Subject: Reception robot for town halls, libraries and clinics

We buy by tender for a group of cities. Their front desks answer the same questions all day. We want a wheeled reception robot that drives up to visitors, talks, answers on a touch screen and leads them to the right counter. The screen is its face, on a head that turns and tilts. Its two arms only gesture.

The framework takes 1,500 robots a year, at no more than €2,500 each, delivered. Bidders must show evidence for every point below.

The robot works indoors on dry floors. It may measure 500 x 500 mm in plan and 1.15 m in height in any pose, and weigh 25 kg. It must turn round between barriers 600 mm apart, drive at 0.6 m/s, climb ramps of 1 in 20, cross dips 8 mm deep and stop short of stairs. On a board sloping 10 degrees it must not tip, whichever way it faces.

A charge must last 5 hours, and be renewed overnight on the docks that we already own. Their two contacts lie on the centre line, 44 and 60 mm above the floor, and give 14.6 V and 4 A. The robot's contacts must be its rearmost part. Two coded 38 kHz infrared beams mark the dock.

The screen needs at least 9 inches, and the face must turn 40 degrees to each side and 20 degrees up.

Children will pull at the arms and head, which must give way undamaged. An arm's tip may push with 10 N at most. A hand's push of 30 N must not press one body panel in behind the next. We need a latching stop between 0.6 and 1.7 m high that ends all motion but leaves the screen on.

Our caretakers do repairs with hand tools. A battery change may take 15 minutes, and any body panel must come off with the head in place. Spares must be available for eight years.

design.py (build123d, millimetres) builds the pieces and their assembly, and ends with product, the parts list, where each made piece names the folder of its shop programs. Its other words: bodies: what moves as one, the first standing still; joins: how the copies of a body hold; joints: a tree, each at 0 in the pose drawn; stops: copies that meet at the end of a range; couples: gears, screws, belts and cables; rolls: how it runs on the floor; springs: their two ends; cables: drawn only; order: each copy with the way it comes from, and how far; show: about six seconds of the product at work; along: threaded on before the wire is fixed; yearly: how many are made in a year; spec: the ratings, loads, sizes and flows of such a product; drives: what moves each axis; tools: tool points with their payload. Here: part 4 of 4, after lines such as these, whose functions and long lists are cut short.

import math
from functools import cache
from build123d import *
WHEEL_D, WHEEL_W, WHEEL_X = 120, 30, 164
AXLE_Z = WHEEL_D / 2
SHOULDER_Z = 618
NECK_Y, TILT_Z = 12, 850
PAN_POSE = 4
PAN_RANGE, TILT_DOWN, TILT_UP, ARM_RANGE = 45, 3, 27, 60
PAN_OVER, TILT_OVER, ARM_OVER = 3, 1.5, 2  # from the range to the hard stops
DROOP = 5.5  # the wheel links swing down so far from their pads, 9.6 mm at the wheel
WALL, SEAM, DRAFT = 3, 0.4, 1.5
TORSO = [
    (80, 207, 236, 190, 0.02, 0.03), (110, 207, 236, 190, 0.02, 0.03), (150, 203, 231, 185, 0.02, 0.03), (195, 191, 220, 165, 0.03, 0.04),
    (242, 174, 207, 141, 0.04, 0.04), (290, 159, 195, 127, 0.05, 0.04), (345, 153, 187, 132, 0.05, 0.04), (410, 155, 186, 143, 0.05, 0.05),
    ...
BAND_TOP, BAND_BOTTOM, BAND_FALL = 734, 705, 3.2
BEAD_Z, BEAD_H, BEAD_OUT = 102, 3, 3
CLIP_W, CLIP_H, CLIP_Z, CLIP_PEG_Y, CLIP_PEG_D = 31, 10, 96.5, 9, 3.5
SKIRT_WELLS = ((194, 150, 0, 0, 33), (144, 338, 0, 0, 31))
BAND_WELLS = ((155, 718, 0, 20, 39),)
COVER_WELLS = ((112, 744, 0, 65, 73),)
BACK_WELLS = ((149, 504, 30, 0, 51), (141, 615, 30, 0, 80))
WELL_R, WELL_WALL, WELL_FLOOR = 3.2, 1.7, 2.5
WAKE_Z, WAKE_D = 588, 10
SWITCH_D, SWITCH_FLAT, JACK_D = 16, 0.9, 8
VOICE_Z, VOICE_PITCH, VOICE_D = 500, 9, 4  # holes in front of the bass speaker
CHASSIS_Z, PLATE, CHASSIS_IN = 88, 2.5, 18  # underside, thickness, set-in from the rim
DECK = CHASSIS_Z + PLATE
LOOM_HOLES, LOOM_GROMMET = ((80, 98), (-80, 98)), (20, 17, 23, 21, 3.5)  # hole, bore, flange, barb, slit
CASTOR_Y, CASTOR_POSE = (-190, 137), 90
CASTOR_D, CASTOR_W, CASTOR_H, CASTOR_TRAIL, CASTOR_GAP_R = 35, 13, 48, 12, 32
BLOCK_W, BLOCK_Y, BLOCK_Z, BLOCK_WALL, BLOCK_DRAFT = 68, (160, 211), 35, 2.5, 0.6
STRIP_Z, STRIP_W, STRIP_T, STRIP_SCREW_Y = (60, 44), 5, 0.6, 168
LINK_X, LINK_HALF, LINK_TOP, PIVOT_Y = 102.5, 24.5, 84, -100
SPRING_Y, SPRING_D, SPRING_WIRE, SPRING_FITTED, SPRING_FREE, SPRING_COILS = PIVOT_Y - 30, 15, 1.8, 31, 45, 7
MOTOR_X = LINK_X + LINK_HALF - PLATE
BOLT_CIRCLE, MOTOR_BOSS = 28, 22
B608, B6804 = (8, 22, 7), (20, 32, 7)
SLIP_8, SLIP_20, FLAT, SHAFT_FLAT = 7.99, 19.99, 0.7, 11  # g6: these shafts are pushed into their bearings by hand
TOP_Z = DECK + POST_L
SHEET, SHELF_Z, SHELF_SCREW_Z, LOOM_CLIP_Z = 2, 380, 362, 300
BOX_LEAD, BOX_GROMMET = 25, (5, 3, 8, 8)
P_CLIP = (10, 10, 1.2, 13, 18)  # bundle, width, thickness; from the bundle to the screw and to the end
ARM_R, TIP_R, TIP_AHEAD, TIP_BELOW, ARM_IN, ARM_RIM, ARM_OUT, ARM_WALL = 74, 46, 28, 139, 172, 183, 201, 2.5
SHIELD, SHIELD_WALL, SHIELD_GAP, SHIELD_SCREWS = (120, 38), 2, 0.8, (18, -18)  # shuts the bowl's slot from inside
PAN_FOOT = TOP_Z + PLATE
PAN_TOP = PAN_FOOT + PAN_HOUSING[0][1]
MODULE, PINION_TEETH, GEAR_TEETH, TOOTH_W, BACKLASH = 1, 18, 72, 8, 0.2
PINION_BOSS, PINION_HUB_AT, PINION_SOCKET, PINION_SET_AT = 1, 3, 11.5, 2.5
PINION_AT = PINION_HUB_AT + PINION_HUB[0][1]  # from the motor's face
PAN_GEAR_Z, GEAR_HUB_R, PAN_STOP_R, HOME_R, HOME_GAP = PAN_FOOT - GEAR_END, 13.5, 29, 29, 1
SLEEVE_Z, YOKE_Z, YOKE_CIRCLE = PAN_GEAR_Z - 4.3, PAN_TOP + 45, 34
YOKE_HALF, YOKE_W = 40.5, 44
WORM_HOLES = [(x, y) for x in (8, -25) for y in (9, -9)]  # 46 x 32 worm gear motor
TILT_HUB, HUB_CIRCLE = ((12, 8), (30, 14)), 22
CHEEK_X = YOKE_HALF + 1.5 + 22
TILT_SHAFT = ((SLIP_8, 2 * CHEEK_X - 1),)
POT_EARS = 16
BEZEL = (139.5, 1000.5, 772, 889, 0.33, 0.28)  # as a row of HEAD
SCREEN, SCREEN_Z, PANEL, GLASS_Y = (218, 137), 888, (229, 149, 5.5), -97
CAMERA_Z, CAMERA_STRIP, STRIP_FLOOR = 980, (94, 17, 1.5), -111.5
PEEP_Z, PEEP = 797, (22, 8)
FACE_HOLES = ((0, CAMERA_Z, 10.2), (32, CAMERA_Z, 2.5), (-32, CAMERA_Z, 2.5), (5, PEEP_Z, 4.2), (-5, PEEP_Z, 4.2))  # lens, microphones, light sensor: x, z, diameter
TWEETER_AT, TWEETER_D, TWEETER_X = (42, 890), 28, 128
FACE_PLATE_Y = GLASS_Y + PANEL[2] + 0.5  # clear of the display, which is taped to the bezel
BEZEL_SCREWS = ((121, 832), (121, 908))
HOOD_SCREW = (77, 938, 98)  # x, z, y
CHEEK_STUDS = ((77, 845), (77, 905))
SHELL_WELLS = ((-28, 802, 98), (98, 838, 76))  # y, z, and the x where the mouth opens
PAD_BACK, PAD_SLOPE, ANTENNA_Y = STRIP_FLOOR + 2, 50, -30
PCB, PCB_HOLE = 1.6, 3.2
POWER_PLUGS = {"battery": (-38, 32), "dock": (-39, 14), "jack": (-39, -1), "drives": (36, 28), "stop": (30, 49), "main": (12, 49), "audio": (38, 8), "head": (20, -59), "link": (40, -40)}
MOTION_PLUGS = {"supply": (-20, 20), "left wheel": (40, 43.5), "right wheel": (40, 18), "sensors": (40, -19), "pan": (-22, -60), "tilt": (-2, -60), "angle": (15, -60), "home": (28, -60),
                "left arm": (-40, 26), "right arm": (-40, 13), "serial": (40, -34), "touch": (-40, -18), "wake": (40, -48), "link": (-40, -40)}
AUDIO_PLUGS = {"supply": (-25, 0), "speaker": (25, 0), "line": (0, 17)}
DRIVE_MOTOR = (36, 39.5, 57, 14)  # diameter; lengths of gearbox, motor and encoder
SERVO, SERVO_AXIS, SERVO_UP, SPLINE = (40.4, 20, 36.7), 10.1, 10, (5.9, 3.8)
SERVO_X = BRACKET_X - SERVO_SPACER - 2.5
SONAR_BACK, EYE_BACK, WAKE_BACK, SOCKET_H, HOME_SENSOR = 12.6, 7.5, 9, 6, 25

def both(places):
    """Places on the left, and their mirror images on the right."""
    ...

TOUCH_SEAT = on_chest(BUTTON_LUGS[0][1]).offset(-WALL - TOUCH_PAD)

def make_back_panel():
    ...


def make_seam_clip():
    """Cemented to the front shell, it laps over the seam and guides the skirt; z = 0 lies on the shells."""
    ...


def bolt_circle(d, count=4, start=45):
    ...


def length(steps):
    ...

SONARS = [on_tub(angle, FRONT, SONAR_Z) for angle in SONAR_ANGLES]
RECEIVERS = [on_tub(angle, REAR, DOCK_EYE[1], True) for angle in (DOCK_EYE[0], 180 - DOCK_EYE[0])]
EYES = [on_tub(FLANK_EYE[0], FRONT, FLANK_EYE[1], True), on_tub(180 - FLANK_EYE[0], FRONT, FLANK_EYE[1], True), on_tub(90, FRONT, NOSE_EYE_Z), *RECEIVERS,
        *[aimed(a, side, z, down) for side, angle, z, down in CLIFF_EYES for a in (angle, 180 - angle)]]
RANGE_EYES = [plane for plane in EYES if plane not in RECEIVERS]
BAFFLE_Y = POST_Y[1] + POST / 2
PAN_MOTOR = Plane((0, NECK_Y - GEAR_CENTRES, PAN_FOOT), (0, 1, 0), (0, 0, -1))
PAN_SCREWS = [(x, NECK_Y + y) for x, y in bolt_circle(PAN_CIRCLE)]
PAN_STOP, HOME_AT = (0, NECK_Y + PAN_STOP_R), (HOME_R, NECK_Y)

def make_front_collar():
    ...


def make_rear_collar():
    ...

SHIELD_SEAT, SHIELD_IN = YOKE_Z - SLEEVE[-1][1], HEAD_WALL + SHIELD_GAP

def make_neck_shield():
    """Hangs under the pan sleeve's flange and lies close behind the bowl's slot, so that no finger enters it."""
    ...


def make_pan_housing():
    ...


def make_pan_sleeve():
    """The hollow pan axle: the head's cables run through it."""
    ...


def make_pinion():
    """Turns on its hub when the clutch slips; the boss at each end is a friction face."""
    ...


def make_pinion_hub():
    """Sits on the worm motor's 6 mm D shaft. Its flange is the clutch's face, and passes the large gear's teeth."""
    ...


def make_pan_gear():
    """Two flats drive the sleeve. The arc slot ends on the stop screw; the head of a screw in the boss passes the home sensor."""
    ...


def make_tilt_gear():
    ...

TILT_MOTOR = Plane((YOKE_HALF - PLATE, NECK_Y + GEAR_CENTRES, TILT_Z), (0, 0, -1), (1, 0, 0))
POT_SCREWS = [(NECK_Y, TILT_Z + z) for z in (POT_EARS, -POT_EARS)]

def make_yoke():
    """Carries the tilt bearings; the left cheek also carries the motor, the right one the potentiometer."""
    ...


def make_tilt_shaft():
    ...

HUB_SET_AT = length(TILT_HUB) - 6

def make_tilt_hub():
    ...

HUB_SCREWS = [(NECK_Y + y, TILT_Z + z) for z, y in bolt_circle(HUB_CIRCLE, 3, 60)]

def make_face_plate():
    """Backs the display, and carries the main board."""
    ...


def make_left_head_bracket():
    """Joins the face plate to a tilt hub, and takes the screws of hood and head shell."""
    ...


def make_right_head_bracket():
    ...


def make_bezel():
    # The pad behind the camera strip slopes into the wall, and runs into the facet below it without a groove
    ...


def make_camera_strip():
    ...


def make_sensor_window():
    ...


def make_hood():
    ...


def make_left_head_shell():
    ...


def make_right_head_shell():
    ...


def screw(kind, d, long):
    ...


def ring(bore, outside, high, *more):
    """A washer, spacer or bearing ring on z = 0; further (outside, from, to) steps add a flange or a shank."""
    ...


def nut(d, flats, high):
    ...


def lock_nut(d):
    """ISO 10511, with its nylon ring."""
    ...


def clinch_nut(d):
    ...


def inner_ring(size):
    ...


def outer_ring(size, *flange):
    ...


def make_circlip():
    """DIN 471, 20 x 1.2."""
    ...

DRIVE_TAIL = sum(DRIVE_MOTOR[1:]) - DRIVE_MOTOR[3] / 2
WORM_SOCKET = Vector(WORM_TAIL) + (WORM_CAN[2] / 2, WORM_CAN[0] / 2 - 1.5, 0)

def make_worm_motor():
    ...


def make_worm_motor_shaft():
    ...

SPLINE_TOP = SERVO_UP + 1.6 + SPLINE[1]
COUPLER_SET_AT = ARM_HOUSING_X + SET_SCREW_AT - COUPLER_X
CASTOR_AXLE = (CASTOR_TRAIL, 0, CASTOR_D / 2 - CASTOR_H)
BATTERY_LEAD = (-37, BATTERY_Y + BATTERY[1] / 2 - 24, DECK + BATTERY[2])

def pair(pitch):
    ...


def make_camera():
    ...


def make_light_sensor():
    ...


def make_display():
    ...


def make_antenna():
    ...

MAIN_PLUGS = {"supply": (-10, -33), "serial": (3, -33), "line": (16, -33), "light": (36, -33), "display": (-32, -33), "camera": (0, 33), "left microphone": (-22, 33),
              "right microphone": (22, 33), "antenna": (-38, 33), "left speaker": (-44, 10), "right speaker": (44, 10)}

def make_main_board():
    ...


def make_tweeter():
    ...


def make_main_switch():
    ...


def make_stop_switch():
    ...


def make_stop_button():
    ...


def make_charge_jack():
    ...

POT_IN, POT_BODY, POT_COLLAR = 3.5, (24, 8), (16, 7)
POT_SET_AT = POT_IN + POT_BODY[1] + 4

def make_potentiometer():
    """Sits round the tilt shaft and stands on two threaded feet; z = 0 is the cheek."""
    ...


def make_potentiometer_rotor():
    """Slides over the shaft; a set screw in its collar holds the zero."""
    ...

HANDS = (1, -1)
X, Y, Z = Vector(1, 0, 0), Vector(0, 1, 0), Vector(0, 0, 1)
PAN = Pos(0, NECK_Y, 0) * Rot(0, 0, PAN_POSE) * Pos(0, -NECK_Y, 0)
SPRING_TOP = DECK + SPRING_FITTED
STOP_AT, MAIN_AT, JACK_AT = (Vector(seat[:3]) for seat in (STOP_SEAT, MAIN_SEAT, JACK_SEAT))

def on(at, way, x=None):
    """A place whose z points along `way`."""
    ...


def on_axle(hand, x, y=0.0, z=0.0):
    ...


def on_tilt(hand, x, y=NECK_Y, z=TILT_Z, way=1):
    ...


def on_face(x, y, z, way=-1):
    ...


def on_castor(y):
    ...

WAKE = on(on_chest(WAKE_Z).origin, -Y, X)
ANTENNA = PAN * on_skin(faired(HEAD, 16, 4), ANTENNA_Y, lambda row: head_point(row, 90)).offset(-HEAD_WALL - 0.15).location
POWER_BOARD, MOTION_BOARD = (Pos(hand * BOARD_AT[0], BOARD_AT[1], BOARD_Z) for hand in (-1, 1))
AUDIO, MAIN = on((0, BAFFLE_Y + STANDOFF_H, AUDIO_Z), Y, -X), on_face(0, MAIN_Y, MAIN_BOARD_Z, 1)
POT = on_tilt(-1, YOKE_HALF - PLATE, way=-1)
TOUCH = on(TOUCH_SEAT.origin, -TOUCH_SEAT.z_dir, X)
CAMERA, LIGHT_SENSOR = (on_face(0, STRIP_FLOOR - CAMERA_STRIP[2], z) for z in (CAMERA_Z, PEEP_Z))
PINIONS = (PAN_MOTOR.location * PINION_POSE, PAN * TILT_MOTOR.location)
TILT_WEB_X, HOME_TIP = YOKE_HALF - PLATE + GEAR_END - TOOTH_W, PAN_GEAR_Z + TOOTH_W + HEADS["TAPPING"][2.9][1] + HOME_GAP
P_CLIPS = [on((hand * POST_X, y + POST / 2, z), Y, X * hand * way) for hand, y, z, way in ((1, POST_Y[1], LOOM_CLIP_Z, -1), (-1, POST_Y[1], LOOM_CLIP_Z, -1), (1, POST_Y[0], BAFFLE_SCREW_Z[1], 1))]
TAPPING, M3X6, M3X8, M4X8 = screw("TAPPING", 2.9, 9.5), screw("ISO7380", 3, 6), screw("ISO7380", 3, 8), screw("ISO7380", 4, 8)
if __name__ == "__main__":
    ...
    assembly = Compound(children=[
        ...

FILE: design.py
        *[on((x, y + WELL_FLOOR, z), Y) * TAPPING for x, z, y, *_ in both(BAND_WELLS) + both(COVER_WELLS) + both(SKIRT_WELLS)],  # Shell screw
        Location() * make_back_panel(),  # Back panel-1
        *[on((x, y + WELL_FLOOR, z), Y) * M3X8 for x, z, y, *_ in both(BACK_WELLS)],  # Panel screw
        *[on((hand * TORSO[0][1], 0, CLIP_Z), X * hand, Z * hand) * make_seam_clip() for hand in HANDS],  # Seam clip
        on(STOP_AT, Y, X) * make_stop_switch(),  # Stop switch-1
        on(STOP_AT, Y, X) * make_stop_button(),  # Stop button-1
        on(MAIN_AT, Y, X) * make_main_switch(),  # Main switch-1
        *[on(at - Y * WALL, -Y, X) * nut(SWITCH_D, 19, 3) for at in (STOP_AT, MAIN_AT)],  # Switch nut
        on(JACK_AT, Y) * make_charge_jack(),  # Charge jack-1
        on(JACK_AT - Y * WALL, -Y) * nut(JACK_D, 13, 4),  # Jack nut-1
        Pos(0, NECK_Y, PAN_FOOT) * make_pan_housing(),  # Pan housing-1
        *[on((x, y, TOP_Z), -Z) * screw("ISO7380", 3, 10) for x, y in PAN_SCREWS],  # Housing screw
        *[Pos(0, NECK_Y, z) * outer_ring(B6804) for z in (PAN_FOOT, PAN_TOP - B6804[2])],  # Pan outer ring
        *[Pos(0, NECK_Y, z) * inner_ring(B6804) for z in (PAN_FOOT, PAN_TOP - B6804[2])],  # Pan inner ring
        Location() * make_front_collar(),  # Front collar-1
        Location() * make_rear_collar(),  # Rear collar-1
        *[place * make_worm_motor() for place in (PAN_MOTOR.location, PAN * TILT_MOTOR.location)],  # Worm motor
        *[place * make_worm_motor_shaft() for place in PINIONS],  # Worm motor shaft
        *[place * Pos(0, 0, PINION_HUB_AT) * make_pinion_hub() for place in PINIONS],  # Pinion hub
        *[place * on((7.5, 0, PINION_HUB_AT + PINION_SET_AT), X) * screw("ISO4026", 3, 5) for place in PINIONS],  # Pinion set screw
        *[place * Pos(0, 0, PINION_AT) * make_pinion() for place in PINIONS],  # Pinion
        *[place * Pos(x, y, PLATE) * M3X6 for place in (PAN_MOTOR.location, PAN * TILT_MOTOR.location) for x, y in WORM_HOLES],  # Worm screw
        Pos(*PAN_STOP, PAN_FOOT) * screw("ISO4762", 5, 12),  # Pan stop-1
        on((*PAN_STOP, TOP_Z), -Z, X) * nut(5, 8, 4.7),  # Pan stop nut-1
        Pos(*HOME_AT, HOME_TIP) * ring(0, 6, HOME_SENSOR),  # Home sensor-1
        *[on((*HOME_AT, z), way, Y) * nut(6, 8, 2) for z, way in ((PAN_FOOT, Z), (TOP_Z, -Z))],  # Sensor nut
        PAN * Pos(0, NECK_Y, SLEEVE_Z) * make_pan_sleeve(),  # Pan sleeve-1
        PAN * Pos(0, NECK_Y, PAN_GEAR_Z) * make_pan_gear(),  # Pan gear-1
        PAN * Pos(*HOME_AT, PAN_GEAR_Z + TOOTH_W) * screw("TAPPING", 2.9, 6.5),  # Home flag-1
        PAN * Pos(0, NECK_Y, PAN_GEAR_Z - 1.25) * make_circlip(),  # Pan circlip-1
        PAN * make_neck_shield(),  # Neck shield-1
        *[PAN * on((0, NECK_Y + y, SHIELD_SEAT - WELL_FLOOR), -Z) * M3X8 for y in SHIELD_SCREWS],  # Shield screw
        PAN * make_yoke(),  # Yoke-1
        *[PAN * Pos(x, NECK_Y + y, YOKE_Z + PLATE) * screw("ISO7380", 4, 10) for x, y in bolt_circle(YOKE_CIRCLE)],  # Yoke screw
        *[on_tilt(hand, YOKE_HALF + 1.5, way=-1) * outer_ring(B608, (25, 0, 1.5)) for hand in HANDS],  # Tilt outer ring
        *[on_tilt(hand, YOKE_HALF + 1.5, way=-1) * inner_ring(B608) for hand in HANDS],  # Tilt inner ring
        on_tilt(1, -length(TILT_SHAFT) / 2) * make_tilt_shaft(),  # Tilt shaft-1
        *[on_tilt(hand, CHEEK_X - length(TILT_HUB)) * make_tilt_hub() for hand in HANDS],  # Tilt hub
        *[on_tilt(hand, CHEEK_X - length(TILT_HUB) + HUB_SET_AT) * on((SLIP_8 / 2 - FLAT + 10, 0, 0), X) * screw("ISO4026", 4, 10) for hand in HANDS],  # Hub set screw
        on_tilt(1, TILT_WEB_X + TOOTH_W, way=-1) * make_tilt_gear(),  # Tilt gear-1
        *[on_tilt(1, TILT_WEB_X, y, z, -1) * M3X8 for y, z in HUB_SCREWS],  # Gear screw
        POT * make_potentiometer(),  # Potentiometer-1
        POT * make_potentiometer_rotor(),  # Potentiometer rotor-1
        POT * on((SLIP_8 / 2 + 4, 0, POT_SET_AT), X) * screw("ISO4026", 4, 4),  # Rotor set screw-1
        *[on_tilt(-1, YOKE_HALF, y, z) * M3X8 for y, z in POT_SCREWS],  # Potentiometer screw
        PAN * make_left_head_bracket(),  # Left head bracket-1
        PAN * make_right_head_bracket(),  # Right head bracket-1
        *[on_tilt(hand, CHEEK_X + SHEET, y, z) * M3X8 for hand in HANDS for y, z in HUB_SCREWS],  # Hub screw
        *[on_tilt(hand, CHEEK_X, y, z, -1) * clinch_nut(3) for hand in HANDS for y, z, _ in SHELL_WELLS],  # Clinch nut
        PAN * make_face_plate(),  # Face plate-1
        *[on_face(x, FACE_PLATE_Y, z, 1) * ring(0, 3, 10) for x, z in both(CHEEK_STUDS)],  # Stud
        *[on_face(x, FACE_PLATE_Y + 2 * SHEET, z, 1) * lock_nut(3) for x, z in both(CHEEK_STUDS)],  # Stud nut
        MAIN * make_main_board(),  # Main board-1
        PAN * make_bezel(),  # Bezel-1
        *[on_face(x, FACE_PLATE_Y + SHEET, z, 1) * TAPPING for x, z in both(BEZEL_SCREWS)],  # Bezel screw
        on_face(0, GLASS_Y + PANEL[2], SCREEN_Z) * make_display(),  # Display-1
        on_face(0, STRIP_FLOOR, CAMERA_Z) * make_camera_strip(),  # Camera strip-1
        on_face(0, STRIP_FLOOR, PEEP_Z) * make_sensor_window(),  # Sensor window-1
        CAMERA * make_camera(),  # Camera-1
        LIGHT_SENSOR * make_light_sensor(),  # Light sensor-1
        *[on_face(x, PAD_BACK, z, 1) * ring(0, 6, 2.7) for x, z, _ in FACE_HOLES[1:3]],  # Microphone
        PAN * make_hood(),  # Hood-1
        *[on_face(x, y - SHEET, z) * TAPPING for x, z, y in both([HOOD_SCREW])],  # Hood screw
        ANTENNA * make_antenna(),  # Antenna-1
        PAN * make_left_head_shell(),  # Left head shell-1
        PAN * make_right_head_shell(),  # Right head shell-1
        *[on_tilt(hand, TWEETER_X, *TWEETER_AT) * make_tweeter() for hand in HANDS],  # Tweeter
        *[on_tilt(hand, CHEEK_X + SHEET + WELL_FLOOR, y, z) * M3X8 for hand in HANDS for y, z, _ in SHELL_WELLS],  # Head screw
    ])


# ================================================================ cables
def spot(place, *local):
    return (place * Pos(*local)).position


def plain(vector):
    return [round(v, 3) for v in vector]


def cable(d, *runs):
    """Straight runs, each on one body, with a round bend at every corner."""
    points = [(body, Vector(p)) for body, *places in runs for p in places]
    legs = [b - a for (_, a), (_, b) in zip(points, points[1:])]
    through = [[points[0][0], plain(points[0][1]), plain(legs[0].normalized())]]
    for k, (body, corner) in enumerate(points[1:-1]):
        a, b = legs[k], legs[k + 1]
        back = min(max(4, 5 * d * math.tan(math.radians(a.get_angle(b)) / 2)), a.length * (0.49 if k else 0.9), b.length * (0.49 if k < len(legs) - 2 else 0.9))
        through += [[body, plain(corner + leg.normalized() * way * back), plain(leg.normalized())] for leg, way in ((a, -1), (b, 1))]
    return {"d": d, "finish": "black rubber", "through": [*through, [points[-1][0], plain(points[-1][1]), plain(legs[-1].normalized())]]}


def plugged(place, at, lead=16):
    """From a socket's mouth straight out."""
    return [spot(place, *at), spot(place, at[0], at[1], at[2] + lead)]


def power(name, lead=34):
    return plugged(POWER_BOARD, (*POWER_PLUGS[name], PCB), lead)


def motion(name, lead=34):
    return plugged(MOTION_BOARD, (*MOTION_PLUGS[name], PCB), lead)


def audio(name):
    return plugged(AUDIO, (*AUDIO_PLUGS[name], PCB), 24)


def main(name, lead=18):
    return plugged(MAIN, (*MAIN_PLUGS[name], PCB + SOCKET_H), lead)


def over_edge(start, out):
    """From a socket over the shelf's edge and down."""
    return [*start, start[-1] + out, start[-1] + out - Z * 90]


def behind(place, back, lead=12):
    return plugged(place, (0, 0, -back - PCB - SOCKET_H), -lead)


def eye(k, lead=12):
    return behind(EYES[k].location, EYE_BACK, lead)


def sonar(k):
    return behind(SONARS[k].location, SONAR_BACK, 8)


def in_head(*points):
    return [spot(PAN, *p) for p in points]


def through_neck(k, low=635):
    """One of five cables that lie side by side in the pan sleeve."""
    x, y = bolt_circle(7.4, 5, 90)[k]
    return ["frame", (x, NECK_Y + y, low)], ["neck", (x, NECK_Y + y, YOKE_Z + 24)]


def to_main_board(k, name, x):
    """Up the neck, and in a slack bow in front of the tilt shaft."""
    return *through_neck(k), ["head", *in_head((x, -22, 826), (x, -14, 880)), *main(name, 26)[::-1]]


def wheel_lead(hand):
    place = on_axle(hand, MOTOR_X)
    return ["left link" if hand > 0 else "right link", spot(place, 0, 44, -DRIVE_TAIL), spot(place, 0, DRIVE_MOTOR[0] / 2 - 4 + SOCKET_H, -DRIVE_TAIL)]


def servo_lead(hand, name):
    x = hand * (SERVO_X - 22.7)
    return ["frame", *motion(name, 46), (x, -24, 470), (x, -24, SHOULDER_Z + 28), (x, 0, SHOULDER_Z + 28), (x, 0, SHOULDER_Z + SERVO_AXIS)]


def clipped(k, x, y, way=-1):
    """Straight through a loom clip, down or up, beside its middle."""
    middle = spot(P_CLIPS[k], -P_CLIP[3], 0, P_CLIP[0] / 2 + P_CLIP[2]) + Vector(x, y)
    return [middle - Z * way * 18, middle + Z * way * 18]


def up_the_post(start, k):
    """One of six cables that climb the left front post to the neck."""
    return ["frame", *start, *clipped(2, *bolt_circle(6.2, 6, 0)[k], 1)]


def through_chassis(k, x, y, low):
    return [(LOOM_HOLES[k][0] + x, LOOM_HOLES[k][1] + y, z) for z in (DECK + 40, low)]


def dock_lead(k):
    x, z, apart = -BLOCK_W / 2 - 1, STRIP_Z[k], 3 * k
    return ["frame", *over_edge([p - Y * apart for p in power("dock")], X * -31), *clipped(1, -3.2, 1.5 - apart), *through_chassis(1, 0, 1.5 - apart, 76 - apart), (-50, 96, z + 8), (x - 3, 135, z), (x, STRIP_SCREW_Y - 4, z)]


WORM_PLUGS = [[spot(place, *WORM_SOCKET + Y * (SOCKET_H + out)) for out in (0, 16)] for place in (PAN_MOTOR.location, PAN * TILT_MOTOR.location)]
# Rails, all from the 12.8 V 24 Ah pack through the 15 A fuse and the charge gauge's shunt on the power board:
#   charge, 14.6 V 4 A: dock contacts and charge jack, each through its diode, and each sensed by the controller
#   logic, 12.8 V 2.6 A, through a 3 A fuse and the main switch: the audio board (woofer); a 5 V 3 A converter for the main board (display, camera,
#     microphones, light sensor, antenna, tweeters); and by the link cable the motion board's 5 V 0.5 A converter (controller, encoders; sonars,
#     infrared eyes, dock receivers and charge gauge on one bus; potentiometer, home, touch and wake sensors on inputs of their own). A stop leaves all this running
#   safe, 12.8 V 0.1 A, from the logic rail through the stop switch: the coils of the drive relay and of both brake relays, the wheel bridges' enable,
#     the controller's stop input, and the resistors that charge the drive rail before its relay closes. The coils return through a transistor, which
#     the controller turns on only after a reset, and which a plug in the charge jack holds off
#   drives, 12.8 V 12.5 A at the peak, through the drive relay, and measured behind it: four bridges (wheel motors 3.6 A each, pan and tilt motors
#     1.3 A each, every one with its encoder in the same cable) and a 6 V 5 A converter (servos). Dropped, a brake relay shorts its wheel motor
# No plug fits a socket of another voltage.
CABLES = [
    cable(5, ["frame", *over_edge(power("battery"), X * -33), *clipped(1, 0.7, -2.3), (-90, 62, 250), (*BATTERY_LEAD[:2], 245), Vector(BATTERY_LEAD) + Z * SOCKET_H]),
    *[cable(2.5, dock_lead(k)) for k in (0, 1)],
    cable(3.5, ["frame", *over_edge(power("jack"), X * -38), *clipped(1, 0.9, 2.6), (-64, 104, 200), JACK_AT - Y * 48, JACK_AT - Y * 13]),
    cable(3.5, ["frame", *over_edge(power("main"), Y * 34), MAIN_AT + (0, -64, 40), MAIN_AT - Y * 64, MAIN_AT - Y * 32]),

    cable(3.5, ["frame", *power("stop"), (40, 102, 422), (76, 102, 450), STOP_AT - Y * 54 - Z * 24, STOP_AT - Y * 54, STOP_AT - Y * 34]),
    cable(4.5, ["frame", *power("link", 24), *motion("link", 24)[::-1]]),
    cable(4.2, ["frame", *power("drives", 28), *motion("supply", 28)[::-1]]),
    cable(3.5, ["frame", *power("audio", 42), (44, 106, 432), (44, 106, 540), *audio("supply")[::-1]]),
    cable(3, ["frame", *audio("speaker"), (-25, 114, 632), (-25, 50, 632), (0, -12, 570), (0, -12, VOICE_Z + BOX_LEAD), (0, 30, VOICE_Z + BOX_LEAD), (0, BAFFLE_Y + SHEET - 34, VOICE_Z + 22)]),
    cable(4.5, ["frame", *over_edge(motion("left wheel"), X * 31), *clipped(0, 2.3, -1), *through_chassis(0, 2.5, -1, 50), (50, 70, 52)], wheel_lead(1)),
    cable(4.5, ["frame", *over_edge(motion("right wheel"), X * 37), *clipped(0, -2.3, -1), *through_chassis(0, -2.5, -1, 56), (34, 84, 40), (-21, 76, 40)], wheel_lead(-1)),
    cable(2.5, ["frame", *over_edge(motion("sensors"), X * 42), *clipped(0, 0, 2.8), *through_chassis(0, 0, 3.5, 72), *eye(9, 16)[::-1]]),
    cable(2.5, ["frame", *eye(9), *eye(3)[::-1]]),
    cable(2.5, ["frame", *eye(3, 9), (36, 154.5, 72), (-36, 154.5, 72), *eye(4, 9)[::-1]]),
    cable(2.5, ["frame", *eye(4), *eye(10)[::-1]]),
    cable(2.5, ["frame", *eye(10, 16), (-36, 60, 83), (-36, -40, 83), (-66, -128, 56), *eye(8, 10)[::-1]]),
    cable(2.5, ["frame", *eye(8), (-138, -128, 58), *eye(1)[::-1]]),
    cable(2.5, ["frame", *eye(1), *sonar(2)[::-1]]),
    cable(2.5, ["frame", *sonar(2), *eye(6)[::-1]]),
    cable(2.5, ["frame", *eye(6, 9), (-20, -207, 62), *eye(2, 8)[::-1]]),
    cable(2.5, ["frame", *eye(2, 8), *sonar(1)[::-1]]),
    cable(2.5, ["frame", *sonar(1), (20, -207, 70), *eye(5, 9)[::-1]]),
    cable(2.5, ["frame", *eye(5), *sonar(0)[::-1]]),
    cable(2.5, ["frame", *sonar(0), *eye(0)[::-1]]),
    cable(2.5, ["frame", *eye(0), (138, -128, 58), *eye(7)[::-1]]),
    cable(2.5, servo_lead(1, "left arm")),
    cable(2.5, servo_lead(-1, "right arm")),
    cable(2.5, ["frame", *motion("touch", 90), (-6, -92, 600), *plugged(TOUCH, (0, 0, PCB + SOCKET_H))[::-1]]),
    cable(2.5, ["frame", *motion("wake", 60), (36, -60, 510), (10, -90, WAKE_Z), *behind(WAKE, WAKE_BACK, 24)[::-1]]),
    cable(3.3, [*up_the_post(motion("pan", 80), 4), (33, -78, 650), (33, -78, 720), (33, WORM_PLUGS[0][0].Y, 720), *WORM_PLUGS[0][::-1]]),
    cable(2.5, [*up_the_post(motion("home", 80), 5), (27, -76, 640), (27, -76, 722), (*HOME_AT, 722), (*HOME_AT, HOME_TIP + HOME_SENSOR)]),
    cable(3.3, up_the_post(motion("tilt", 80), 1), *through_neck(4), ["neck", *in_head((14, 50, 822), (25, 90, 842)), *WORM_PLUGS[1][::-1]]),
    cable(2.5, up_the_post(motion("angle", 80), 0), *through_neck(1), ["neck", *in_head((-30, -26, 824)), spot(POT, 0, 38, POT_IN + 4), spot(POT, 0, 11 + SOCKET_H, POT_IN + 4)]),
    cable(3.5, up_the_post(power("head", 80), 3), *to_main_board(3, "supply", 10)),
    cable(3, up_the_post(motion("serial", 80), 2), *to_main_board(2, "serial", -3)),
    cable(3, ["frame", *audio("line"), (0, 114, 635)], *to_main_board(0, "line", -16)),
    cable(0.5, ["head", *main("display", 12), *in_head((18, -64, 838), (18, GLASS_Y + PANEL[2], 838))]),
    cable(2.5, ["head", *main("camera"), *behind(CAMERA, 2 + CAMERA_STRIP[2], 44)[::-1]]),
    cable(2, ["head", *main("light"), *in_head((-30, -58, 815)), *behind(LIGHT_SENSOR, 2 + CAMERA_STRIP[2], 30)[::-1]]),
    *[cable(1.5, ["head", *main(name, 14), *in_head((x, -62, z), (x, PAD_BACK + 2.7, z))]) for name, (x, z, _) in zip(("left microphone", "right microphone"), FACE_HOLES[1:3])],
    cable(1.1, ["head", *main("antenna", 22), spot(ANTENNA, 12, 0, -12), spot(ANTENNA, 12, 0, -0.4)]),
    *[cable(2, ["head", *main(name, 26), *in_head((hand * 46, -42, 882), (hand * 98, -40, 882), (hand * 98, *TWEETER_AT), (hand * (TWEETER_X - 5), *TWEETER_AT))]) for hand, name in zip(HANDS, ("left speaker", "right speaker"))],
]


# ================================================================ product
def made(material, finish, *names, **more):
    return {name: {"folder": name.lower().replace(" ", "_"), "material": material, "finish": finish, **more} for name in names}


def standard(size, *names):
    return {name: {"bought": size} for name in names}


def unit(name, material, finish, grams, **more):
    return {"bought": name, "material": material, "finish": finish, "grams": grams, **more}


def thread(d, pitch, start, end, male=False):
    return {"male": male, "d": d, "pitch": pitch, "from": plain(start), "to": plain(end)}


def no(name, *numbers):
    return [f"{name}-{k}" for k in numbers or (1,)]


def nth(name, k, each=1):
    """The k-th set of a piece's copies."""
    return no(name, *range((k - 1) * each + 1, k * each + 1))


def put(way, travel, *copies):
    return {"put": [name for names in copies for name in ([names] if isinstance(names, str) else names)], "from": plain(way), "travel": travel}


def group(name, way, travel, *steps):
    return [{"group": name, "steps": [step for some in steps for step in (some if isinstance(some, list) else [some])]}, put(way, travel, "@" + name)]


def first(name):
    return {"put": [name]}


def hinge(name, parent, at, axis, *span, moves=None, **more):
    return {"name": name, "type": "hinge", "on": parent, "moves": moves or name, "at": plain(at), "axis": plain(axis), **({"range": list(span)} if span else {}), **more}


def bearings(k):
    return nth("Bearing outer ring", k) + nth("Bearing inner ring", k)


def housing_steps(k, out):
    return [first(f"Bearing housing-{k}"), put(-out, 35, bearings(2 * k - 1)), put(out, 15, f"Bearing spacer-{k}"), put(out, 12, bearings(2 * k))]


def wheel_steps(k, side, out):
    return [
        *group(f"{side} hanger", -Z, 20, first(f"Link hanger-{k}"), put(-Z, 14, nth("Hanger stud", k, 2))), put(Z, 12, nth("Hanger nut", k, 2)),
        *group(f"{side} drive", -Z, 90, first(f"{side.title()} link-1"), put(out, 8, f"Link bush-{2 * k - 1}"), put(-out, 8, f"Link bush-{2 * k}"), put(Z, 8, f"Rubber pad-{k}"),
               put(-out, 60, f"Wheel motor-{k}", f"Wheel motor shaft-{k}"),
               group(f"{side} axle", out, 25, *housing_steps(k, out), put(-out, 55, f"Wheel axle-{k}")), put(out, 55, nth("Motor screw", k, 4)), put(Z * -out.X, 20, f"Axle set screw-{k}"),
               group(f"{side} wheel", out, 35, first(f"Wheel hub-{k}"), put(out, 35, f"Tyre-{k}")), put(out, 5, f"Wheel washer-{k}"), put(out, 14, f"Wheel screw-{k}")),
        put(out, 70, f"Pivot pin-{k}"), put(-Z, 14, f"Pivot clip-{k}"),
        put(Z, 10, f"Wheel spring-{k}"), put(Z, 5, f"Spring washer-{k}"), put(Z, 60, f"Spring bolt-{k}"), put(-Z, 14, f"Spring nut-{k}")]


def shoulder_steps(k, side, out):
    """On the bench, the coupler goes onto the shaft in its bearings before the servo's nuts are tightened: the shaft centres the servo."""
    return [
        *group(f"{side} shoulder", out, 60, first(f"Servo bracket-{k}"), put(out, 28, nth("Servo stud", k, 4)), put(-out, 6, nth("Shoulder nut", k, 4)), put(-Y, 6, nth("Panel nut", k, 2)),
               group(f"{side} shoulder bearings", out, 45, *housing_steps(k + 2, out), put(-out, 8, nth("Dowel", k, 2))), put(out, 50, nth("Shoulder screw", k, 4)), put(out, 40, f"Arm shaft-{k}"),
               put(-out, 28, nth("Servo spacer", k, 4)),
               group(f"{side} servo", -out, 45, {"put": [f"Servo-{k}", f"Servo output-{k}"]}, put(out, 8, f"Coupler-{k}"), put(out, 30, f"Coupler screw-{k}")),
               put(Y, 35, f"Coupler set screw-{k}"), put(-out, 35, nth("Servo washer", k, 4)), put(-out, 35, nth("Servo nut", k, 4))),
        put(out, 45, nth("Bracket screw", k, 2)), put(out, 25, f"{side.title()} trim-1"), put(out, 12, nth("Trim screw", k, 2))]


def clutch_steps(k, out, fastener):
    return [*[put(out, 10, f"Clutch {piece}-{k}") for piece in ("shim", "spring", "plate")], put(out, 14, fastener)]


def pinion_hub_steps(k, out):
    return [put(out, 14, f"Pinion hub-{k}"), put(PINIONS[k - 1].x_axis.direction, 12, f"Pinion set screw-{k}")]


def pinion_steps(k, out):
    return [put(out, 14, f"Pinion-{k}"), *clutch_steps(k + 2, out, f"Pinion clutch screw-{k}")]


def arm_steps(k, side, out):
    arm = f"{side.title()} arm"
    return [
        *group(f"{side} arm", out, 25, first(f"Arm hub-{k}"), put(out, 8, f"Clutch washer-{k}"), put(out, 10, f"{arm} back-1"), clutch_steps(k, out, f"Arm clutch screw-{k}"),
               put(out, 20, f"{arm} cover-1"), put(out, 20, f"{arm} tip-1"), put(-out, 14, nth("Arm screw", k, 5))),
        put(Y, 80, f"Arm set screw-{k}")]


SIDES = ((1, "left", X), (2, "right", -X))
ACROSS, BACK = spot(Rot(0, 0, PAN_POSE), X), spot(Rot(0, 0, PAN_POSE), Y)
HEAD_SIDES = ((1, "Left", ACROSS), (2, "Right", -ACROSS))
WHEEL_MOTOR = "planetary gear motor 36 mm, 12 V, 110 rpm, 1.5 N m, 2 A, with Hall encoder"
WORM_MOTOR = "worm gear motor 12 V 30 rpm, 0.5 N m, 46 x 32, shaft 6 mm, with Hall encoder"
SERVO_UNIT, CASTOR_UNIT = "hobby servo standard 55 g, 6 V, metal gears, 1 N m", "swivel castor 35 x 13, stem M8 x 15, 25 kg"
STOP_UNIT, POT_UNIT = "emergency stop button 16 mm, 30 mm head, twist release, 1 NC, 3 A", "hollow-shaft potentiometer 10 kohm, bore 8"
FLANGED = "flanged ball bearing F608ZZ, 8 x 22 x 7"

# Set screws, and the end screws of wheels, clutches and couplers, go in with thread-locking adhesive, which no join names
ORDER = [
    first("Chassis-1"), put(Z, 6, nth("Tub nut", 1, 6)), put(-Z, 14, no("Strap stud", 1, 2), nth("Hem stud", 1, 4)), put(Z, 10, no("Loom grommet", 1, 2)),
    put(Z, 12, no("Hem bracket", 1, 2)), put(Z, 12, nth("Hem nut", 1, 4)), *[step for side in SIDES for step in wheel_steps(*side)],
    *group("charging block", -Z, 20, first("Charging block-1"), put(Y, 55, "Upper contact-1", "Lower contact-1"), put(X, 10, no("Contact screw", 1, 3)), put(-X, 10, no("Contact screw", 2, 4))),
    put(Z, 14, no("Block screw", 1, 2)), put(-Z, 50, "Keel-1"), put(Z, 25, nth("Keel screw", 1, 4)), *[put(-Z, 20, f"Castor head-{k}", f"Castor fork-{k}", f"Castor wheel-{k}") for k in (1, 2)],
    put(Z, 70, nth("Post", 1, 4)), put(-Z, 20, nth("Post screw", 1, 4)),
    *group("tub", -Z, 100, first("Base tub-1"), *[put(-plane.z_dir, 16, f"Sonar-{k}") for k, plane in enumerate(SONARS, 1)], *[put(-plane.z_dir, 12, f"Infrared eye-{k}") for k, plane in enumerate(RANGE_EYES, 1)],
           *[put(-plane.z_dir, 12, f"Dock receiver-{k}") for k, plane in enumerate(RECEIVERS, 1)]),
    put(-Z, 70, nth("Tub screw", 1, 6)),
    *group("shelf", Z, 340, first("Shelf-1"), put(Y, 6, no("Shelf nut", 1, 2)), put(-Y, 6, no("Shelf nut", 3, 4)), put(-Z, 12, nth("Standoff", 1, 8)), put(Z, 10, "Power board-1", "Motion board-1"), put(Z, 10, nth("Board screw", 1, 8))),
    put(-Y, 30, no("Shelf screw", 1, 2)), put(Y, 30, no("Shelf screw", 3, 4)), put(Y, 16, nth("Loom clip", 1, 3)), put(Y, 14, nth("Clip screw", 1, 3)),
    put(-Y, 10, "Chest rail-1"), put(-Y, 16, no("Rail screw", 1, 2)),
    *group("shoulder plate", Z, 40, first("Shoulder plate-1"), put(-X, 6, no("Bracket nut", 1, 2)), put(X, 6, no("Bracket nut", 3, 4)), put(Z, 10, "Loom grommet-3"),
           group("pan bearings", Z, 10, first("Pan housing-1"), put(-Z, 10, "Pan outer ring-1", "Pan inner ring-1"), put(Z, 10, "Pan outer ring-2", "Pan inner ring-2"), put(-Z, 8, nth("Dowel", 3, 2))),
           put(-Z, 14, nth("Housing screw", 1, 4)),
           put(Z, 20, "Worm motor-1", "Worm motor shaft-1"), put(-Z, 10, nth("Worm screw", 1, 4)), pinion_hub_steps(1, -Z), put(Z, 70, "Pan stop-1", "Home sensor-1"),
           put(Z, 70, "Sensor nut-1"), put(-Z, 14, "Pan stop nut-1", "Sensor nut-2")),
    put(Z, 20, nth("Post screw", 2, 4)),
    *group("head", Z, 115, first("Face plate-1"), put(-BACK, 14, nth("Stud", 1, 4), nth("Standoff", 4, 4)), put(BACK, 10, "Main board-1"), put(BACK, 10, nth("Board screw", 4, 4)),
           put(BACK, 14, "Left head bracket-1", "Right head bracket-1"), put(BACK, 12, nth("Stud nut", 1, 4)), *[put(-out, 6, nth("Clinch nut", k, 2)) for k, _, out in HEAD_SIDES],
           group("hood", BACK, 200, first("Hood-1"), put(-Z, 20, "Antenna-1")), put(-BACK, 14, no("Hood screw", 1, 2)),
           group("face", -BACK, 60, first("Bezel-1"), put(-BACK, 8, "Camera strip-1", "Sensor window-1"), put(BACK, 45, "Display-1"), put(BACK, 20, "Camera-1", "Light sensor-1", no("Microphone", 1, 2))),
           put(BACK, 14, nth("Bezel screw", 1, 4)),
           group("neck", -Z, 180, first("Pan sleeve-1"), put(-Z, 125, "Neck shield-1"), put(-Z, 35, no("Shield screw", 1, 2)),
                 put(Z, 10, "Yoke-1"), put(Z, 14, nth("Yoke screw", 1, 4)), *[put(out, 10, f"Tilt outer ring-{k}", f"Tilt inner ring-{k}") for k, _, out in HEAD_SIDES],
                 put(-ACROSS, 18, "Worm motor-2", "Worm motor shaft-2"), put(ACROSS, 10, nth("Worm screw", 2, 4)), pinion_hub_steps(2, ACROSS),
                 put(ACROSS, 14, "Potentiometer-1", "Potentiometer rotor-1"), put(-ACROSS, 10, no("Potentiometer screw", 1, 2)), put(ACROSS, 110, "Tilt shaft-1"),
                 group("tilt gear", ACROSS, 25, first("Tilt hub-1"), put(-ACROSS, 14, "Tilt gear-1"), put(-ACROSS, 12, nth("Gear screw", 1, 3))), put(-ACROSS, 25, "Tilt hub-2"), put(Z, 14, no("Hub set screw", 1, 2), "Rotor set screw-1"),
                 pinion_steps(2, ACROSS)),
           *[put(out, 12, nth("Hub screw", k, 3)) for k, _, out in HEAD_SIDES],
           *[group(f"{side.lower()} head shell", out, 140, first(f"{side} head shell-1"), put(-out, 12, f"Tweeter-{k}")) for k, side, out in HEAD_SIDES], *[put(out, 70, nth("Head screw", k, 2)) for k, _, out in HEAD_SIDES]),
    *group("pan gear", -Z, 28, first("Pan gear-1"), put(Z, 10, "Home flag-1")), put(-Z, 8, "Pan circlip-1"), *pinion_steps(1, -Z),
    *group("baffle", Y, 80, first("Baffle-1"), put(-Y, 6, nth("Baffle nut", 1, 4)), put(Y, 6, nth("Baffle nut", 2, 4)), put(-Y, 12, nth("Standoff", 3, 4)), put(Y, 10, "Audio board-1"), put(Y, 10, nth("Board screw", 3, 4)), put(Y, 40, "Woofer-1"), put(Y, 10, nth("Woofer screw", 1, 4)),
           put(-Y, 40, "Speaker box-1"), put(-Y, 12, nth("Box screw", 1, 4)), put(-Y, 8, "Box grommet-1")),
    put(Y, 14, nth("Baffle screw", 1, 4)),
    *[step for side in SIDES for step in shoulder_steps(*side)],
    {"put": ["Battery-1"], "path": [[0, 0, 14], [0, 300, 0]]}, *group("strap", Z, 129, first("Battery strap-1"), put(-Z, 10, "Foam pad-1")), put(Z, 145, no("Strap nut", 1, 2)),
    *group("front", -Y, 260, first("Front shell-1"),
           group("chest", -Y, 200, first("Chest V-1"), put(Y, 16, "Wake sensor-1"),
                 group("inset", -Y, 180, first("Chest inset-1"), group("button", -Y, 50, first("Touch button-1"), put(-TOUCH_SEAT.z_dir, 10, "Touch sensor-1")), put(Y, 16, no("Button screw", 1, 2))),
                 put(Y, 14, nth("Chest screw", 1, 4))),
           put(Y, 14, no("Chest screw", *range(5, 11))), put(Z, 20, "Front collar-1"), put(X, 8, "Seam clip-1"), put(-X, 8, "Seam clip-2")),
    put(Y, 20, nth("Front screw", 1, 6)), put(Y, 180, "Rear band-1"), *group("cover", Y, 170, first("Shoulder cover-1"), put(Z, 20, "Rear collar-1")), put(Y, 150, nth("Shell screw", 1, 4)),
    *group("skirt", Y, 200, first("Rear skirt-1"), put(Y, 40, "Main switch-1", "Charge jack-1"), put(-Y, 35, "Switch nut-2", "Jack nut-1")), put(Y, 150, no("Shell screw", 5, 6, 7, 8)),
    *group("back", spot(Rot(-BAND_FALL, 0, 0), Y), 180, first("Back panel-1"), put(Y, 40, "Stop switch-1", "Stop button-1"), put(-Y, 35, "Switch nut-1")), put(Y, 130, nth("Panel screw", 1, 4)),
    *[step for side in SIDES for step in arm_steps(*side)],
]


def each(k, *names):
    return [f"{name}-{k}" for name in names]


CLUTCH = ("Clutch shim", "Clutch spring", "Clutch plate")


def side_bodies(k, side, _):
    return {
        f"{side} link": [f"{side.title()} link-1", *each(k, "Rubber pad", "Spring washer", "Spring bolt", "Spring nut", "Wheel motor", "Bearing housing"),
                         *nth("Link bush", k, 2), *nth("Motor screw", k, 4), *nth("Bearing outer ring", k, 2)],
        f"{side} wheel": [*each(k, "Wheel motor shaft", "Wheel axle", "Axle set screw", "Bearing spacer", "Wheel hub", "Tyre", "Wheel washer", "Wheel screw"), *nth("Bearing inner ring", k, 2)],
        f"{side} arm": [*each(k, "Servo output", "Coupler", "Coupler screw", "Coupler set screw", "Arm shaft", "Arm hub", "Arm set screw", "Clutch washer", *CLUTCH, "Arm clutch screw"), f"Bearing spacer-{k + 2}",
                        *nth("Bearing inner ring", k + 2, 2), *[f"{side.title()} arm {piece}-1" for piece in ("back", "cover", "tip")], *nth("Arm screw", k, 5)]}


CASTORS = list(zip((1, 2), ("front", "rear"), CASTOR_Y))
TILT_AT, ARM_STOP = (0, NECK_Y, TILT_Z), ARM_RANGE + ARM_OVER

product = {
    "name": "Reception robot",
    "yearly": 1500,
    "pieces": {
        **made("ABS", "white plastic", "Front shell", "Rear skirt", "Rear band", "Hood", "Left arm cover", "Right arm cover", "Seam clip"),
        **made("PA6", "white plastic", "Wheel hub"),
        **made("ABS", "black plastic", "Base tub", "Charging block", "Chest V", "Chest inset", "Touch button", "Back panel", "Shoulder cover", "Left trim", "Right trim", "Front collar", "Rear collar",
               "Neck shield", "Bezel", "Left head shell", "Right head shell", "Left arm back", "Right arm back", "Left arm tip", "Right arm tip", "Speaker box"),
        **made("acetal (POM)", "white plastic", "Pan gear", "Tilt gear", "Clutch washer"),
        **made("PA6", "black plastic", "Pinion"),
        **made("rubber NR", "black rubber", "Tyre"),
        **made("acrylic", "#141414 plastic", "Camera strip", "Sensor window"),
        **made("galvanised steel DX51D", "zinc steel", "Chassis", "Link hanger", "Hem bracket", "Battery strap", "Shelf", "Baffle", "Shoulder plate", "Servo bracket", "Yoke"),
        **{name: piece for _, side, out in SIDES for name, piece in made("galvanised steel DX51D", "zinc steel", f"{side.title()} link", threads=[thread(5, 0.8, *[out * LINK_X + (0, SPRING_Y, z) for z in (LINK_TOP, LINK_TOP - PLATE)])]).items()},
        **made("aluminium 5052-H32", "aluminium", "Face plate", "Left head bracket", "Right head bracket"),
        **made("aluminium 6063-T6", "aluminium", "Post", "Chest rail"),
        **made("aluminium 6061-T6", "aluminium", "Bearing housing", "Pan housing", "Tilt hub", "Keel", "Pan sleeve"),
        **made("stainless steel 303", "stainless steel", "Pivot pin", "Wheel axle", "Arm shaft", "Arm hub", "Tilt shaft", "Pinion hub"),
        **made("phosphor bronze", "nickel", "Upper contact", "Lower contact"),
        **made("spring steel", "steel", "Wheel spring"),
        **made("FR4", "green plastic", "Power board", "Motion board", "Audio board"),
        **standard("TAPPING 2.9x9.5", "Block screw", "Arm screw", "Chest screw", "Button screw", "Shell screw", "Bezel screw", "Hood screw"),
        **standard("TAPPING 2.2x6.5", "Contact screw"), **standard("TAPPING 2.9x6.5", "Home flag"), **standard("TAPPING 3.5x16", "Front screw"),
        **standard("ISO7380 M3x6", "Board screw", "Woofer screw", "Coupler screw", "Worm screw"),
        **standard("ISO7380 M3x8", "Box screw", "Panel screw", "Potentiometer screw", "Gear screw", "Hub screw", "Head screw", "Trim screw", "Shield screw"),
        **standard("ISO7380 M3x10", "Housing screw"), **standard("ISO2338 3x6", "Dowel"),
        **standard("ISO7380 M4x6", "Pinion clutch screw"), **standard("ISO7380 M4x8", "Tub screw", "Bracket screw", "Arm clutch screw"), **standard("ISO7380 M4x12", "Rail screw"),
        **standard("ISO7380 M4x10", "Wheel screw", "Yoke screw", "Baffle screw", "Clip screw"), **standard("ISO7380 M4x25", "Shelf screw"), **standard("ISO7380 M5x16", "Post screw"),
        **standard("ISO4762 M3x50", "Motor screw"), **standard("ISO4762 M3x45", "Shoulder screw"),
        **standard("ISO4762 M5x12", "Pan stop"), **standard("ISO4762 M5x50", "Spring bolt"), **standard("ISO4762 M8x20", "Keel screw"),
        **standard("ISO4026 M3x5", "Pinion set screw"), **standard("ISO4026 M4x4", "Rotor set screw"), **standard("ISO4026 M4x5", "Axle set screw", "Coupler set screw"), **standard("ISO4026 M4x10", "Hub set screw", "Arm set screw"),
        **standard("ISO10511 M3", "Stud nut", "Servo nut"), **standard("ISO10511 M4", "Hanger nut", "Strap nut", "Hem nut"), **standard("ISO4032 M5", "Spring nut", "Pan stop nut"), **standard("ISO4035 M8x1", "Jack nut"),
        **standard("DIN6799 6", "Pivot clip"), **standard("ISO7089 M3", "Servo washer"), **standard("STANDOFF M3x8", "Standoff"),
        **standard("STUD M3x10", "Stud"), **standard("STUD M3x25", "Servo stud"), **standard("STUD M4x12", "Hanger stud", "Strap stud", "Hem stud"),
        **standard("CLINCH M3", "Clinch nut", "Baffle nut", "Shoulder nut", "Panel nut"), **standard("CLINCH M4", "Tub nut", "Shelf nut", "Bracket nut"),
        **standard("BEARING 608", "Bearing outer ring", "Bearing inner ring"), **standard("BEARING 6804", "Pan outer ring", "Pan inner ring"),
        **standard("FOOT 12x4", "Rubber pad"), **standard("JACK 5.5x2.1", "Charge jack"),
        "Tilt outer ring": unit(FLANGED, "bearing steel", "steel", 10), "Tilt inner ring": unit(FLANGED, "bearing steel", "steel", 3),
        "Link bush": unit("flanged plain bush 8 x 10 x 5.5, flange 15, plastic", "filled pa6 with solid lubricant", "dark grey plastic", 0.4),
        "Bearing spacer": unit("bearing spacer 8 x 12 x 3", "steel", "steel", 1.5),
        "Servo spacer": unit("aluminium round spacer M3 x 15, plain, outside 6", "aluminium", "aluminium", 0.8),
        "Wheel washer": unit("large or penny washer ISO7093 M4, 12 x 1, zinc steel", "zinc steel", "zinc steel", 0.8),
        "Spring washer": unit("large or penny washer ISO7093 M5, 15 x 1, zinc steel", "zinc steel", "zinc steel", 1.2),
        "Clutch plate": unit("large or penny washer M4, 25 x 1.5, zinc steel", "zinc steel", "zinc steel", 5.6),
        "Clutch shim": unit("shim ring 10 x 16 x 1, steel, DIN 988", "steel", "steel", 1),
        "Clutch spring": unit("disc spring DIN 2093 C, 20 x 10.2 x 0.5, 254 N", "spring steel 51CrV4", "phosphated, dark grey", 0.91, flexible=True),
        "Loom grommet": unit("split nylon snap-in grommet for a 20 mm hole, bore 17, 2.5 mm panel", "pa6", "black plastic", 0.8, flexible=True),
        "Box grommet": unit("rubber grommet for a 5 mm hole, 5 x 3, 2.5 mm panel", "rubber", "black rubber", 0.2, flexible=True),
        "Loom clip": unit("nylon P-clip 10 mm, 10 wide, M4, black", "pa6", "black plastic", 0.85, flexible=True),
        "Foam pad": unit("self-adhesive EPDM foam tape 40 x 6, 100 long", "EPDM foam", "black rubber", 3),
        "Sensor nut": unit("panel nut M6 x 0.75, 8 across flats", "nickel brass", "nickel", 0.5, threads=[thread(6, 0.75, (0, 0, 0), (0, 0, 2))]),
        "Pan circlip": unit("shaft circlip DIN 471 20 x 1.2, groove 19 x 1.3", "spring steel", "blackened spring steel", 1.3, flexible=True),
        "Wheel motor": unit(WHEEL_MOTOR, "steel and zinc", "zinc steel", 410, threads=[thread(3, 0.5, (x, y, 0), (x, y, -8.5)) for x, y in bolt_circle(BOLT_CIRCLE)]),
        "Wheel motor shaft": unit(WHEEL_MOTOR, "steel C45", "steel", 11),
        "Worm motor": unit(WORM_MOTOR, "zinc alloy", "zinc alloy", 155, threads=[thread(3, 0.5, (x, y, 0), (x, y, -5)) for x, y in WORM_HOLES]),
        "Worm motor shaft": unit(WORM_MOTOR, "steel", "steel", 8.6),
        "Servo": unit(SERVO_UNIT, "pa6, glass-filled", "black plastic", 54),
        "Servo output": unit(SERVO_UNIT, "brass", "brass", 1.2, threads=[thread(3, 0.5, (0, 0, SPLINE_TOP), (0, 0, SPLINE_TOP - 4.8))]),
        "Coupler": unit("servo shaft coupler, 25-tooth spline to 8 mm", "aluminium", "aluminium", 12, threads=[thread(4, 0.7, (8, 0, COUPLER_SET_AT), (4, 0, COUPLER_SET_AT))]),
        "Castor head": unit(CASTOR_UNIT, "zinc steel", "zinc steel", 26, threads=[thread(8, 1.25, (0, 0, 0), (0, 0, 15), True)]),
        "Castor fork": unit(CASTOR_UNIT, "zinc steel", "zinc steel", 30), "Castor wheel": unit(CASTOR_UNIT, "polyurethane", "dark grey rubber", 13),
        "Battery": unit("LiFePO4 battery pack 12.8 V 24 Ah, 20 A, with protection board and thermistor", "lithium cells in abs", "dark grey plastic", 2930),
        "Sonar": unit("ultrasonic range sensor 5 V 15 mA, 16 mm pair, bus type", "aluminium and FR4", "dark grey steel", 9),
        "Infrared eye": unit("infrared range sensor 5 V 20 mA, 30 to 300 mm, 5 mm pair, bus type", "epoxy and FR4", "black plastic", 2),
        "Dock receiver": unit("infrared dock beacon receiver 38 kHz, 5 V 5 mA, 5 m, 45 degrees each way, 5 mm pair, bus type", "epoxy and FR4", "black plastic", 2),
        "Wake sensor": unit("infrared presence sensor 5 V 10 mA, 2 m, 10 mm lens", "abs and FR4", "dark grey plastic", 2),
        "Touch sensor": unit("self-adhesive capacitive touch sensor module 30 mm, 5 V 2 mA", "FR4", "green plastic", 3),
        "Home sensor": unit("inductive proximity sensor M6 x 0.75, 2 mm, 5 V 8 mA, NPN", "brass", "nickel", 6, threads=[thread(6, 0.75, (0, 0, 0), (0, 0, HOME_SENSOR), True)]),
        "Potentiometer": unit(POT_UNIT, "pa6", "black plastic", 9, threads=[thread(3, 0.5, (x, y, 0), (x, y, 7)) for x, y in pair(2 * POT_EARS)]),
        "Potentiometer rotor": unit(POT_UNIT, "brass", "brass", 12, threads=[thread(4, 0.7, (8, 0, POT_SET_AT), (4, 0, POT_SET_AT))]),
        "Main board": unit("Android single-board computer 5 V 8 W, with Wi-Fi, heat sink and stereo amplifier", "FR4", "green plastic", 85),
        "Display": unit("10.1 inch touch display 1280 x 800, 5 V 3 W", "glass", "#4a4a4c plastic", 290),
        "Camera": unit("USB camera module 5 V 0.5 W, 10 mm lens", "FR4", "black plastic", 4),
        "Light sensor": unit("light and proximity sensor module 3.3 V 5 mA", "FR4", "dark grey plastic", 1),
        "Microphone": unit("electret microphone 6 mm, with lead", "aluminium", "aluminium", 0.2),
        "Antenna": unit("self-adhesive Wi-Fi antenna 30 x 10", "polyimide", "black plastic", 0.5),
        "Woofer": unit("bass loudspeaker 3 inch, square frame, 8 ohm, 10 W", "zinc steel", "black", 190),
        "Tweeter": unit("film-cone loudspeaker 28 mm, 8 ohm, 1 W", "zinc steel", "black", 5.5),
        "Stop switch": unit(STOP_UNIT, "pa6", "yellow plastic", 10, threads=[thread(16, 1, (0, 0, 0), (0, 0, -10), True)]), "Stop button": unit(STOP_UNIT, "pa6", "red plastic", 6),
        "Main switch": unit("panel push button 16 mm, latching, flush, 3 A", "stainless steel 304", "stainless steel", 16, threads=[thread(16, 1, (0, 0, 0), (0, 0, -10), True)]),
        "Switch nut": unit("panel nut M16 x 1", "nickel brass", "nickel", 2.4, threads=[thread(16, 1, (0, 0, 0), (0, 0, 3))]),
    },
    "bodies": {
        "frame": ["Chassis-1"],
        **{name: copies for side in SIDES for name, copies in side_bodies(*side).items()},
        **{f"{end} castor{name}": [f"Castor {piece}-{k}"] for k, end, _ in CASTORS for name, piece in (("", "fork"), (" wheel", "wheel"))},
        **{f"{axis} pinion": [*each(k, "Worm motor shaft", "Pinion hub", "Pinion set screw", "Pinion", "Pinion clutch screw"), *each(k + 2, *CLUTCH)] for k, axis in enumerate(("pan", "tilt"), 1)},
        "stop button": ["Stop button-1"],
        "neck": [*each(1, "Pan sleeve", "Pan gear", "Home flag", "Pan circlip", "Neck shield", "Yoke", "Potentiometer"), "Worm motor-2", *no("Shield screw", 1, 2), *no("Pan inner ring", 1, 2), *nth("Yoke screw", 1, 4),
                 *no("Tilt outer ring", 1, 2), *nth("Worm screw", 2, 4), *no("Potentiometer screw", 1, 2)],
        "head": [*each(1, "Tilt shaft", "Tilt gear", "Potentiometer rotor", "Rotor set screw", "Left head bracket", "Right head bracket", "Face plate", "Main board", "Bezel", "Display", "Camera strip", "Sensor window",
                       "Camera", "Light sensor", "Hood", "Antenna", "Left head shell", "Right head shell"),
                 *[name for k in (1, 2) for name in each(k, "Tilt inner ring", "Tilt hub", "Hub set screw", "Microphone", "Hood screw", "Tweeter")],
                 *[name for piece in ("Clinch nut", "Stud", "Stud nut", "Bezel screw", "Head screw") for name in nth(piece, 1, 4)],
                 *nth("Gear screw", 1, 3), *nth("Hub screw", 1, 6), *nth("Standoff", 4, 4), *nth("Board screw", 4, 4)],
    },
    "joins": [
        *[[f"Link bush-{2 * k - n}", f"{side.title()} link-1", "press"] for k, side, _ in SIDES for n in (0, 1)],
        *[[f"Rubber pad-{k}", f"{side.title()} link-1", "glue"] for k, side, _ in SIDES],
        *[[f"Bearing outer ring-{k}", f"Bearing housing-{(k + 1) // 2}", "press"] for k in range(1, 9)],
        *[[f"Bearing inner ring-{k}", shaft, "press"] for k, shaft in enumerate(no("Wheel axle", 1, 1, 2, 2), 1)],
        *[[f"Tyre-{k}", f"Wheel hub-{k}", "overmould"] for k in (1, 2)],
        *[[f"{a}-{k}", f"{b}-1", how] for k in (1, 2) for a, b, how in (("Pan outer ring", "Pan housing", "press"), ("Tilt outer ring", "Yoke", "press"), ("Microphone", "Bezel", "glue"), ("Seam clip", "Front shell", "glue"))],
        *[[name, plate, "press"] for piece, count, plate in (("Tub nut", 6, "Chassis-1"), ("Strap stud", 2, "Chassis-1"), ("Hem stud", 4, "Chassis-1"),
                                                            ("Shelf nut", 4, "Shelf-1"), ("Baffle nut", 8, "Baffle-1"), ("Bracket nut", 4, "Shoulder plate-1"))
          for name in nth(piece, 1, count)],
        *[[name, f"{plate}-{k}", "press"] for k in (1, 2) for piece, count, plate in (("Hanger stud", 2, "Link hanger"), ("Servo stud", 4, "Servo bracket"), ("Shoulder nut", 4, "Servo bracket"), ("Panel nut", 2, "Servo bracket"))
          for name in nth(piece, k, count)],
        *[[name, "Base tub-1", "glue"] for name in nth("Sonar", 1, len(SONARS)) + nth("Infrared eye", 1, len(RANGE_EYES)) + nth("Dock receiver", 1, len(RECEIVERS))],
        *[[name, plate, "press"] for k, plate in enumerate(("Shelf-1", "Shelf-1", "Baffle-1", "Face plate-1"), 1) for name in nth("Standoff", k, 4)],
        *[[name, "Face plate-1", "press"] for name in nth("Stud", 1, 4)],
        *[[name, f"{side} head bracket-1", "press"] for k, side, _ in HEAD_SIDES for name in nth("Clinch nut", k, 2)],
        *[[f"Tweeter-{k}", f"{side} head shell-1", "glue"] for k, side, _ in HEAD_SIDES],
        *[[name, "Bezel-1", "glue"] for name in each(1, "Display", "Camera strip", "Sensor window", "Camera", "Light sensor")],
        *[[name, plate, "snap"] for name, plate in zip(nth("Loom grommet", 1, 3), ("Chassis-1", "Chassis-1", "Shoulder plate-1"))],
        *[[name, housing, "press"] for k, housing in enumerate(("Bearing housing-3", "Bearing housing-4", "Pan housing-1"), 1) for name in nth("Dowel", k, 2)],
        ["Front collar-1", "Chest inset-1", "glue"], ["Rear collar-1", "Shoulder cover-1", "glue"], ["Touch sensor-1", "Touch button-1", "glue"],
        ["Antenna-1", "Hood-1", "glue"], ["Wake sensor-1", "Chest V-1", "glue"], ["Foam pad-1", "Battery strap-1", "glue"],
    ],
    "joints": [
        *[hinge(f"{side} suspension", "frame", out * LINK_X + (0, PIVOT_Y, AXLE_Z), X, -DROOP, 0, moves=f"{side} link", lifted=True) for _, side, out in SIDES],
        *[hinge(f"{side} wheel", f"{side} link", out * WHEEL_X + Z * AXLE_Z, X) for _, side, out in SIDES],
        *[hinge(f"{end} castor", "frame", (0, y, CASTOR_H), Z) for _, end, y in CASTORS],
        *[hinge(f"{end} castor wheel", f"{end} castor", spot(on_castor(y), CASTOR_AXLE), X) for _, end, y in CASTORS],
        *[hinge(f"{side} shoulder", "frame", out * ARM_IN + Z * SHOULDER_Z, -X, -ARM_STOP, ARM_STOP, moves=f"{side} arm") for _, side, out in SIDES],
        hinge("pan", "frame", (0, NECK_Y, PAN_TOP), Z, -PAN_RANGE - PAN_POSE, PAN_RANGE - PAN_POSE, moves="neck"),
        hinge("pan pinion", "frame", PAN_MOTOR.origin, Z),
        hinge("tilt", "neck", TILT_AT, -ACROSS, -TILT_DOWN, TILT_UP, moves="head"),
        hinge("tilt pinion", "neck", spot(PAN, TILT_MOTOR.origin), -ACROSS),
        {"name": "stop", "type": "slide", "on": "frame", "moves": "stop button", "at": plain(STOP_AT), "axis": [0, -1, 0], "range": [0, 4]},
    ],
    "stops": [*[{"joint": f"{side} suspension", "at": at, "between": pieces} for k, side, _ in SIDES
                for at, pieces in ((0, [f"Rubber pad-{k}", "Chassis-1"]), (-DROOP, [f"{side.title()} link-1", f"Link hanger-{k}"]))],
              *[{"joint": f"{side} shoulder", "at": at, "between": [f"{side.title()} arm back-1", f"{side.title()} trim-1"]} for _, side, _ in SIDES for at in (ARM_STOP, -ARM_STOP)]],
    "couples": [{"follows": f"{axis} pinion", "drive": axis, "ratio": -GEAR_TEETH / PINION_TEETH, "between": [f"Pinion-{k}", f"{axis.title()} gear-1"]} for k, axis in enumerate(("pan", "tilt"), 1)],
    "springs": [{"copy": f"Wheel spring-{k}", "from": ["frame", plain(out * LINK_X + (0, SPRING_Y, DECK))], "to": [f"{side} link", plain(out * LINK_X + (0, SPRING_Y, SPRING_TOP))]} for k, side, out in SIDES],
    "rolls": {"along": [0, -1, 0], "wheels": [*[[f"{side} wheel", f"Tyre-{k}"] for k, side, _ in SIDES], *[[f"{end} castor wheel", f"Castor wheel-{k}"] for k, end, _ in CASTORS]]},
    "drives": [  # the peaks of arms and head are what their clutches pass
        *[{"joint": f"{side} wheel", "by": each(k, "Wheel motor", "Wheel motor shaft"), "rated": 1.5, "peak": 2.7, "speed": 660} for k, side, _ in SIDES],
        *[{"joint": f"{side} shoulder", "by": each(k, "Servo", "Servo output"), "rated": 0.4, "peak": 0.65, "speed": 90} for k, side, _ in SIDES],
        *[{"joint": axis, "by": each(k, "Worm motor", "Worm motor shaft"), "rated": 1.8, "peak": 2.4, "speed": 45} for k, axis in enumerate(("pan", "tilt"), 1)],
    ],
    "tools": [{"on": f"{side.title()} arm tip-1", "at": plain(out * ARM_RIM + (0, -TIP_AHEAD, SHOULDER_Z - TIP_BELOW - TIP_R)), "payload_kg": 0} for _, side, out in SIDES],
    "cables": CABLES,
    "order": ORDER,
    "show": [
        {"move": {"roll": 400}, "seconds": 1.4},
        {"move": {"tilt": TILT_UP, "pan": 30, "left shoulder": 55, "right shoulder": 55}, "seconds": 1.2},
        {"move": {"tilt": 10, "pan": -40, "left shoulder": -45, "right shoulder": 55}, "seconds": 1.6},
        {"move": {"tilt": -TILT_DOWN, "pan": 0, "left shoulder": 55, "right shoulder": -45}, "seconds": 1.2},
        {"move": {"roll": 0, "tilt": 0, "left shoulder": 0, "right shoulder": 0}, "seconds": 1.4},
    ],
    "spec": {"size": [2 * (TORSO[0][1] + BEAD_OUT), TORSO[0][2] + BEAD_OUT + BLOCK_Y[1], BEZEL[1]], "grams": 20000, "volts": 12.8, "watts": 45, "run_hours": 5},
}
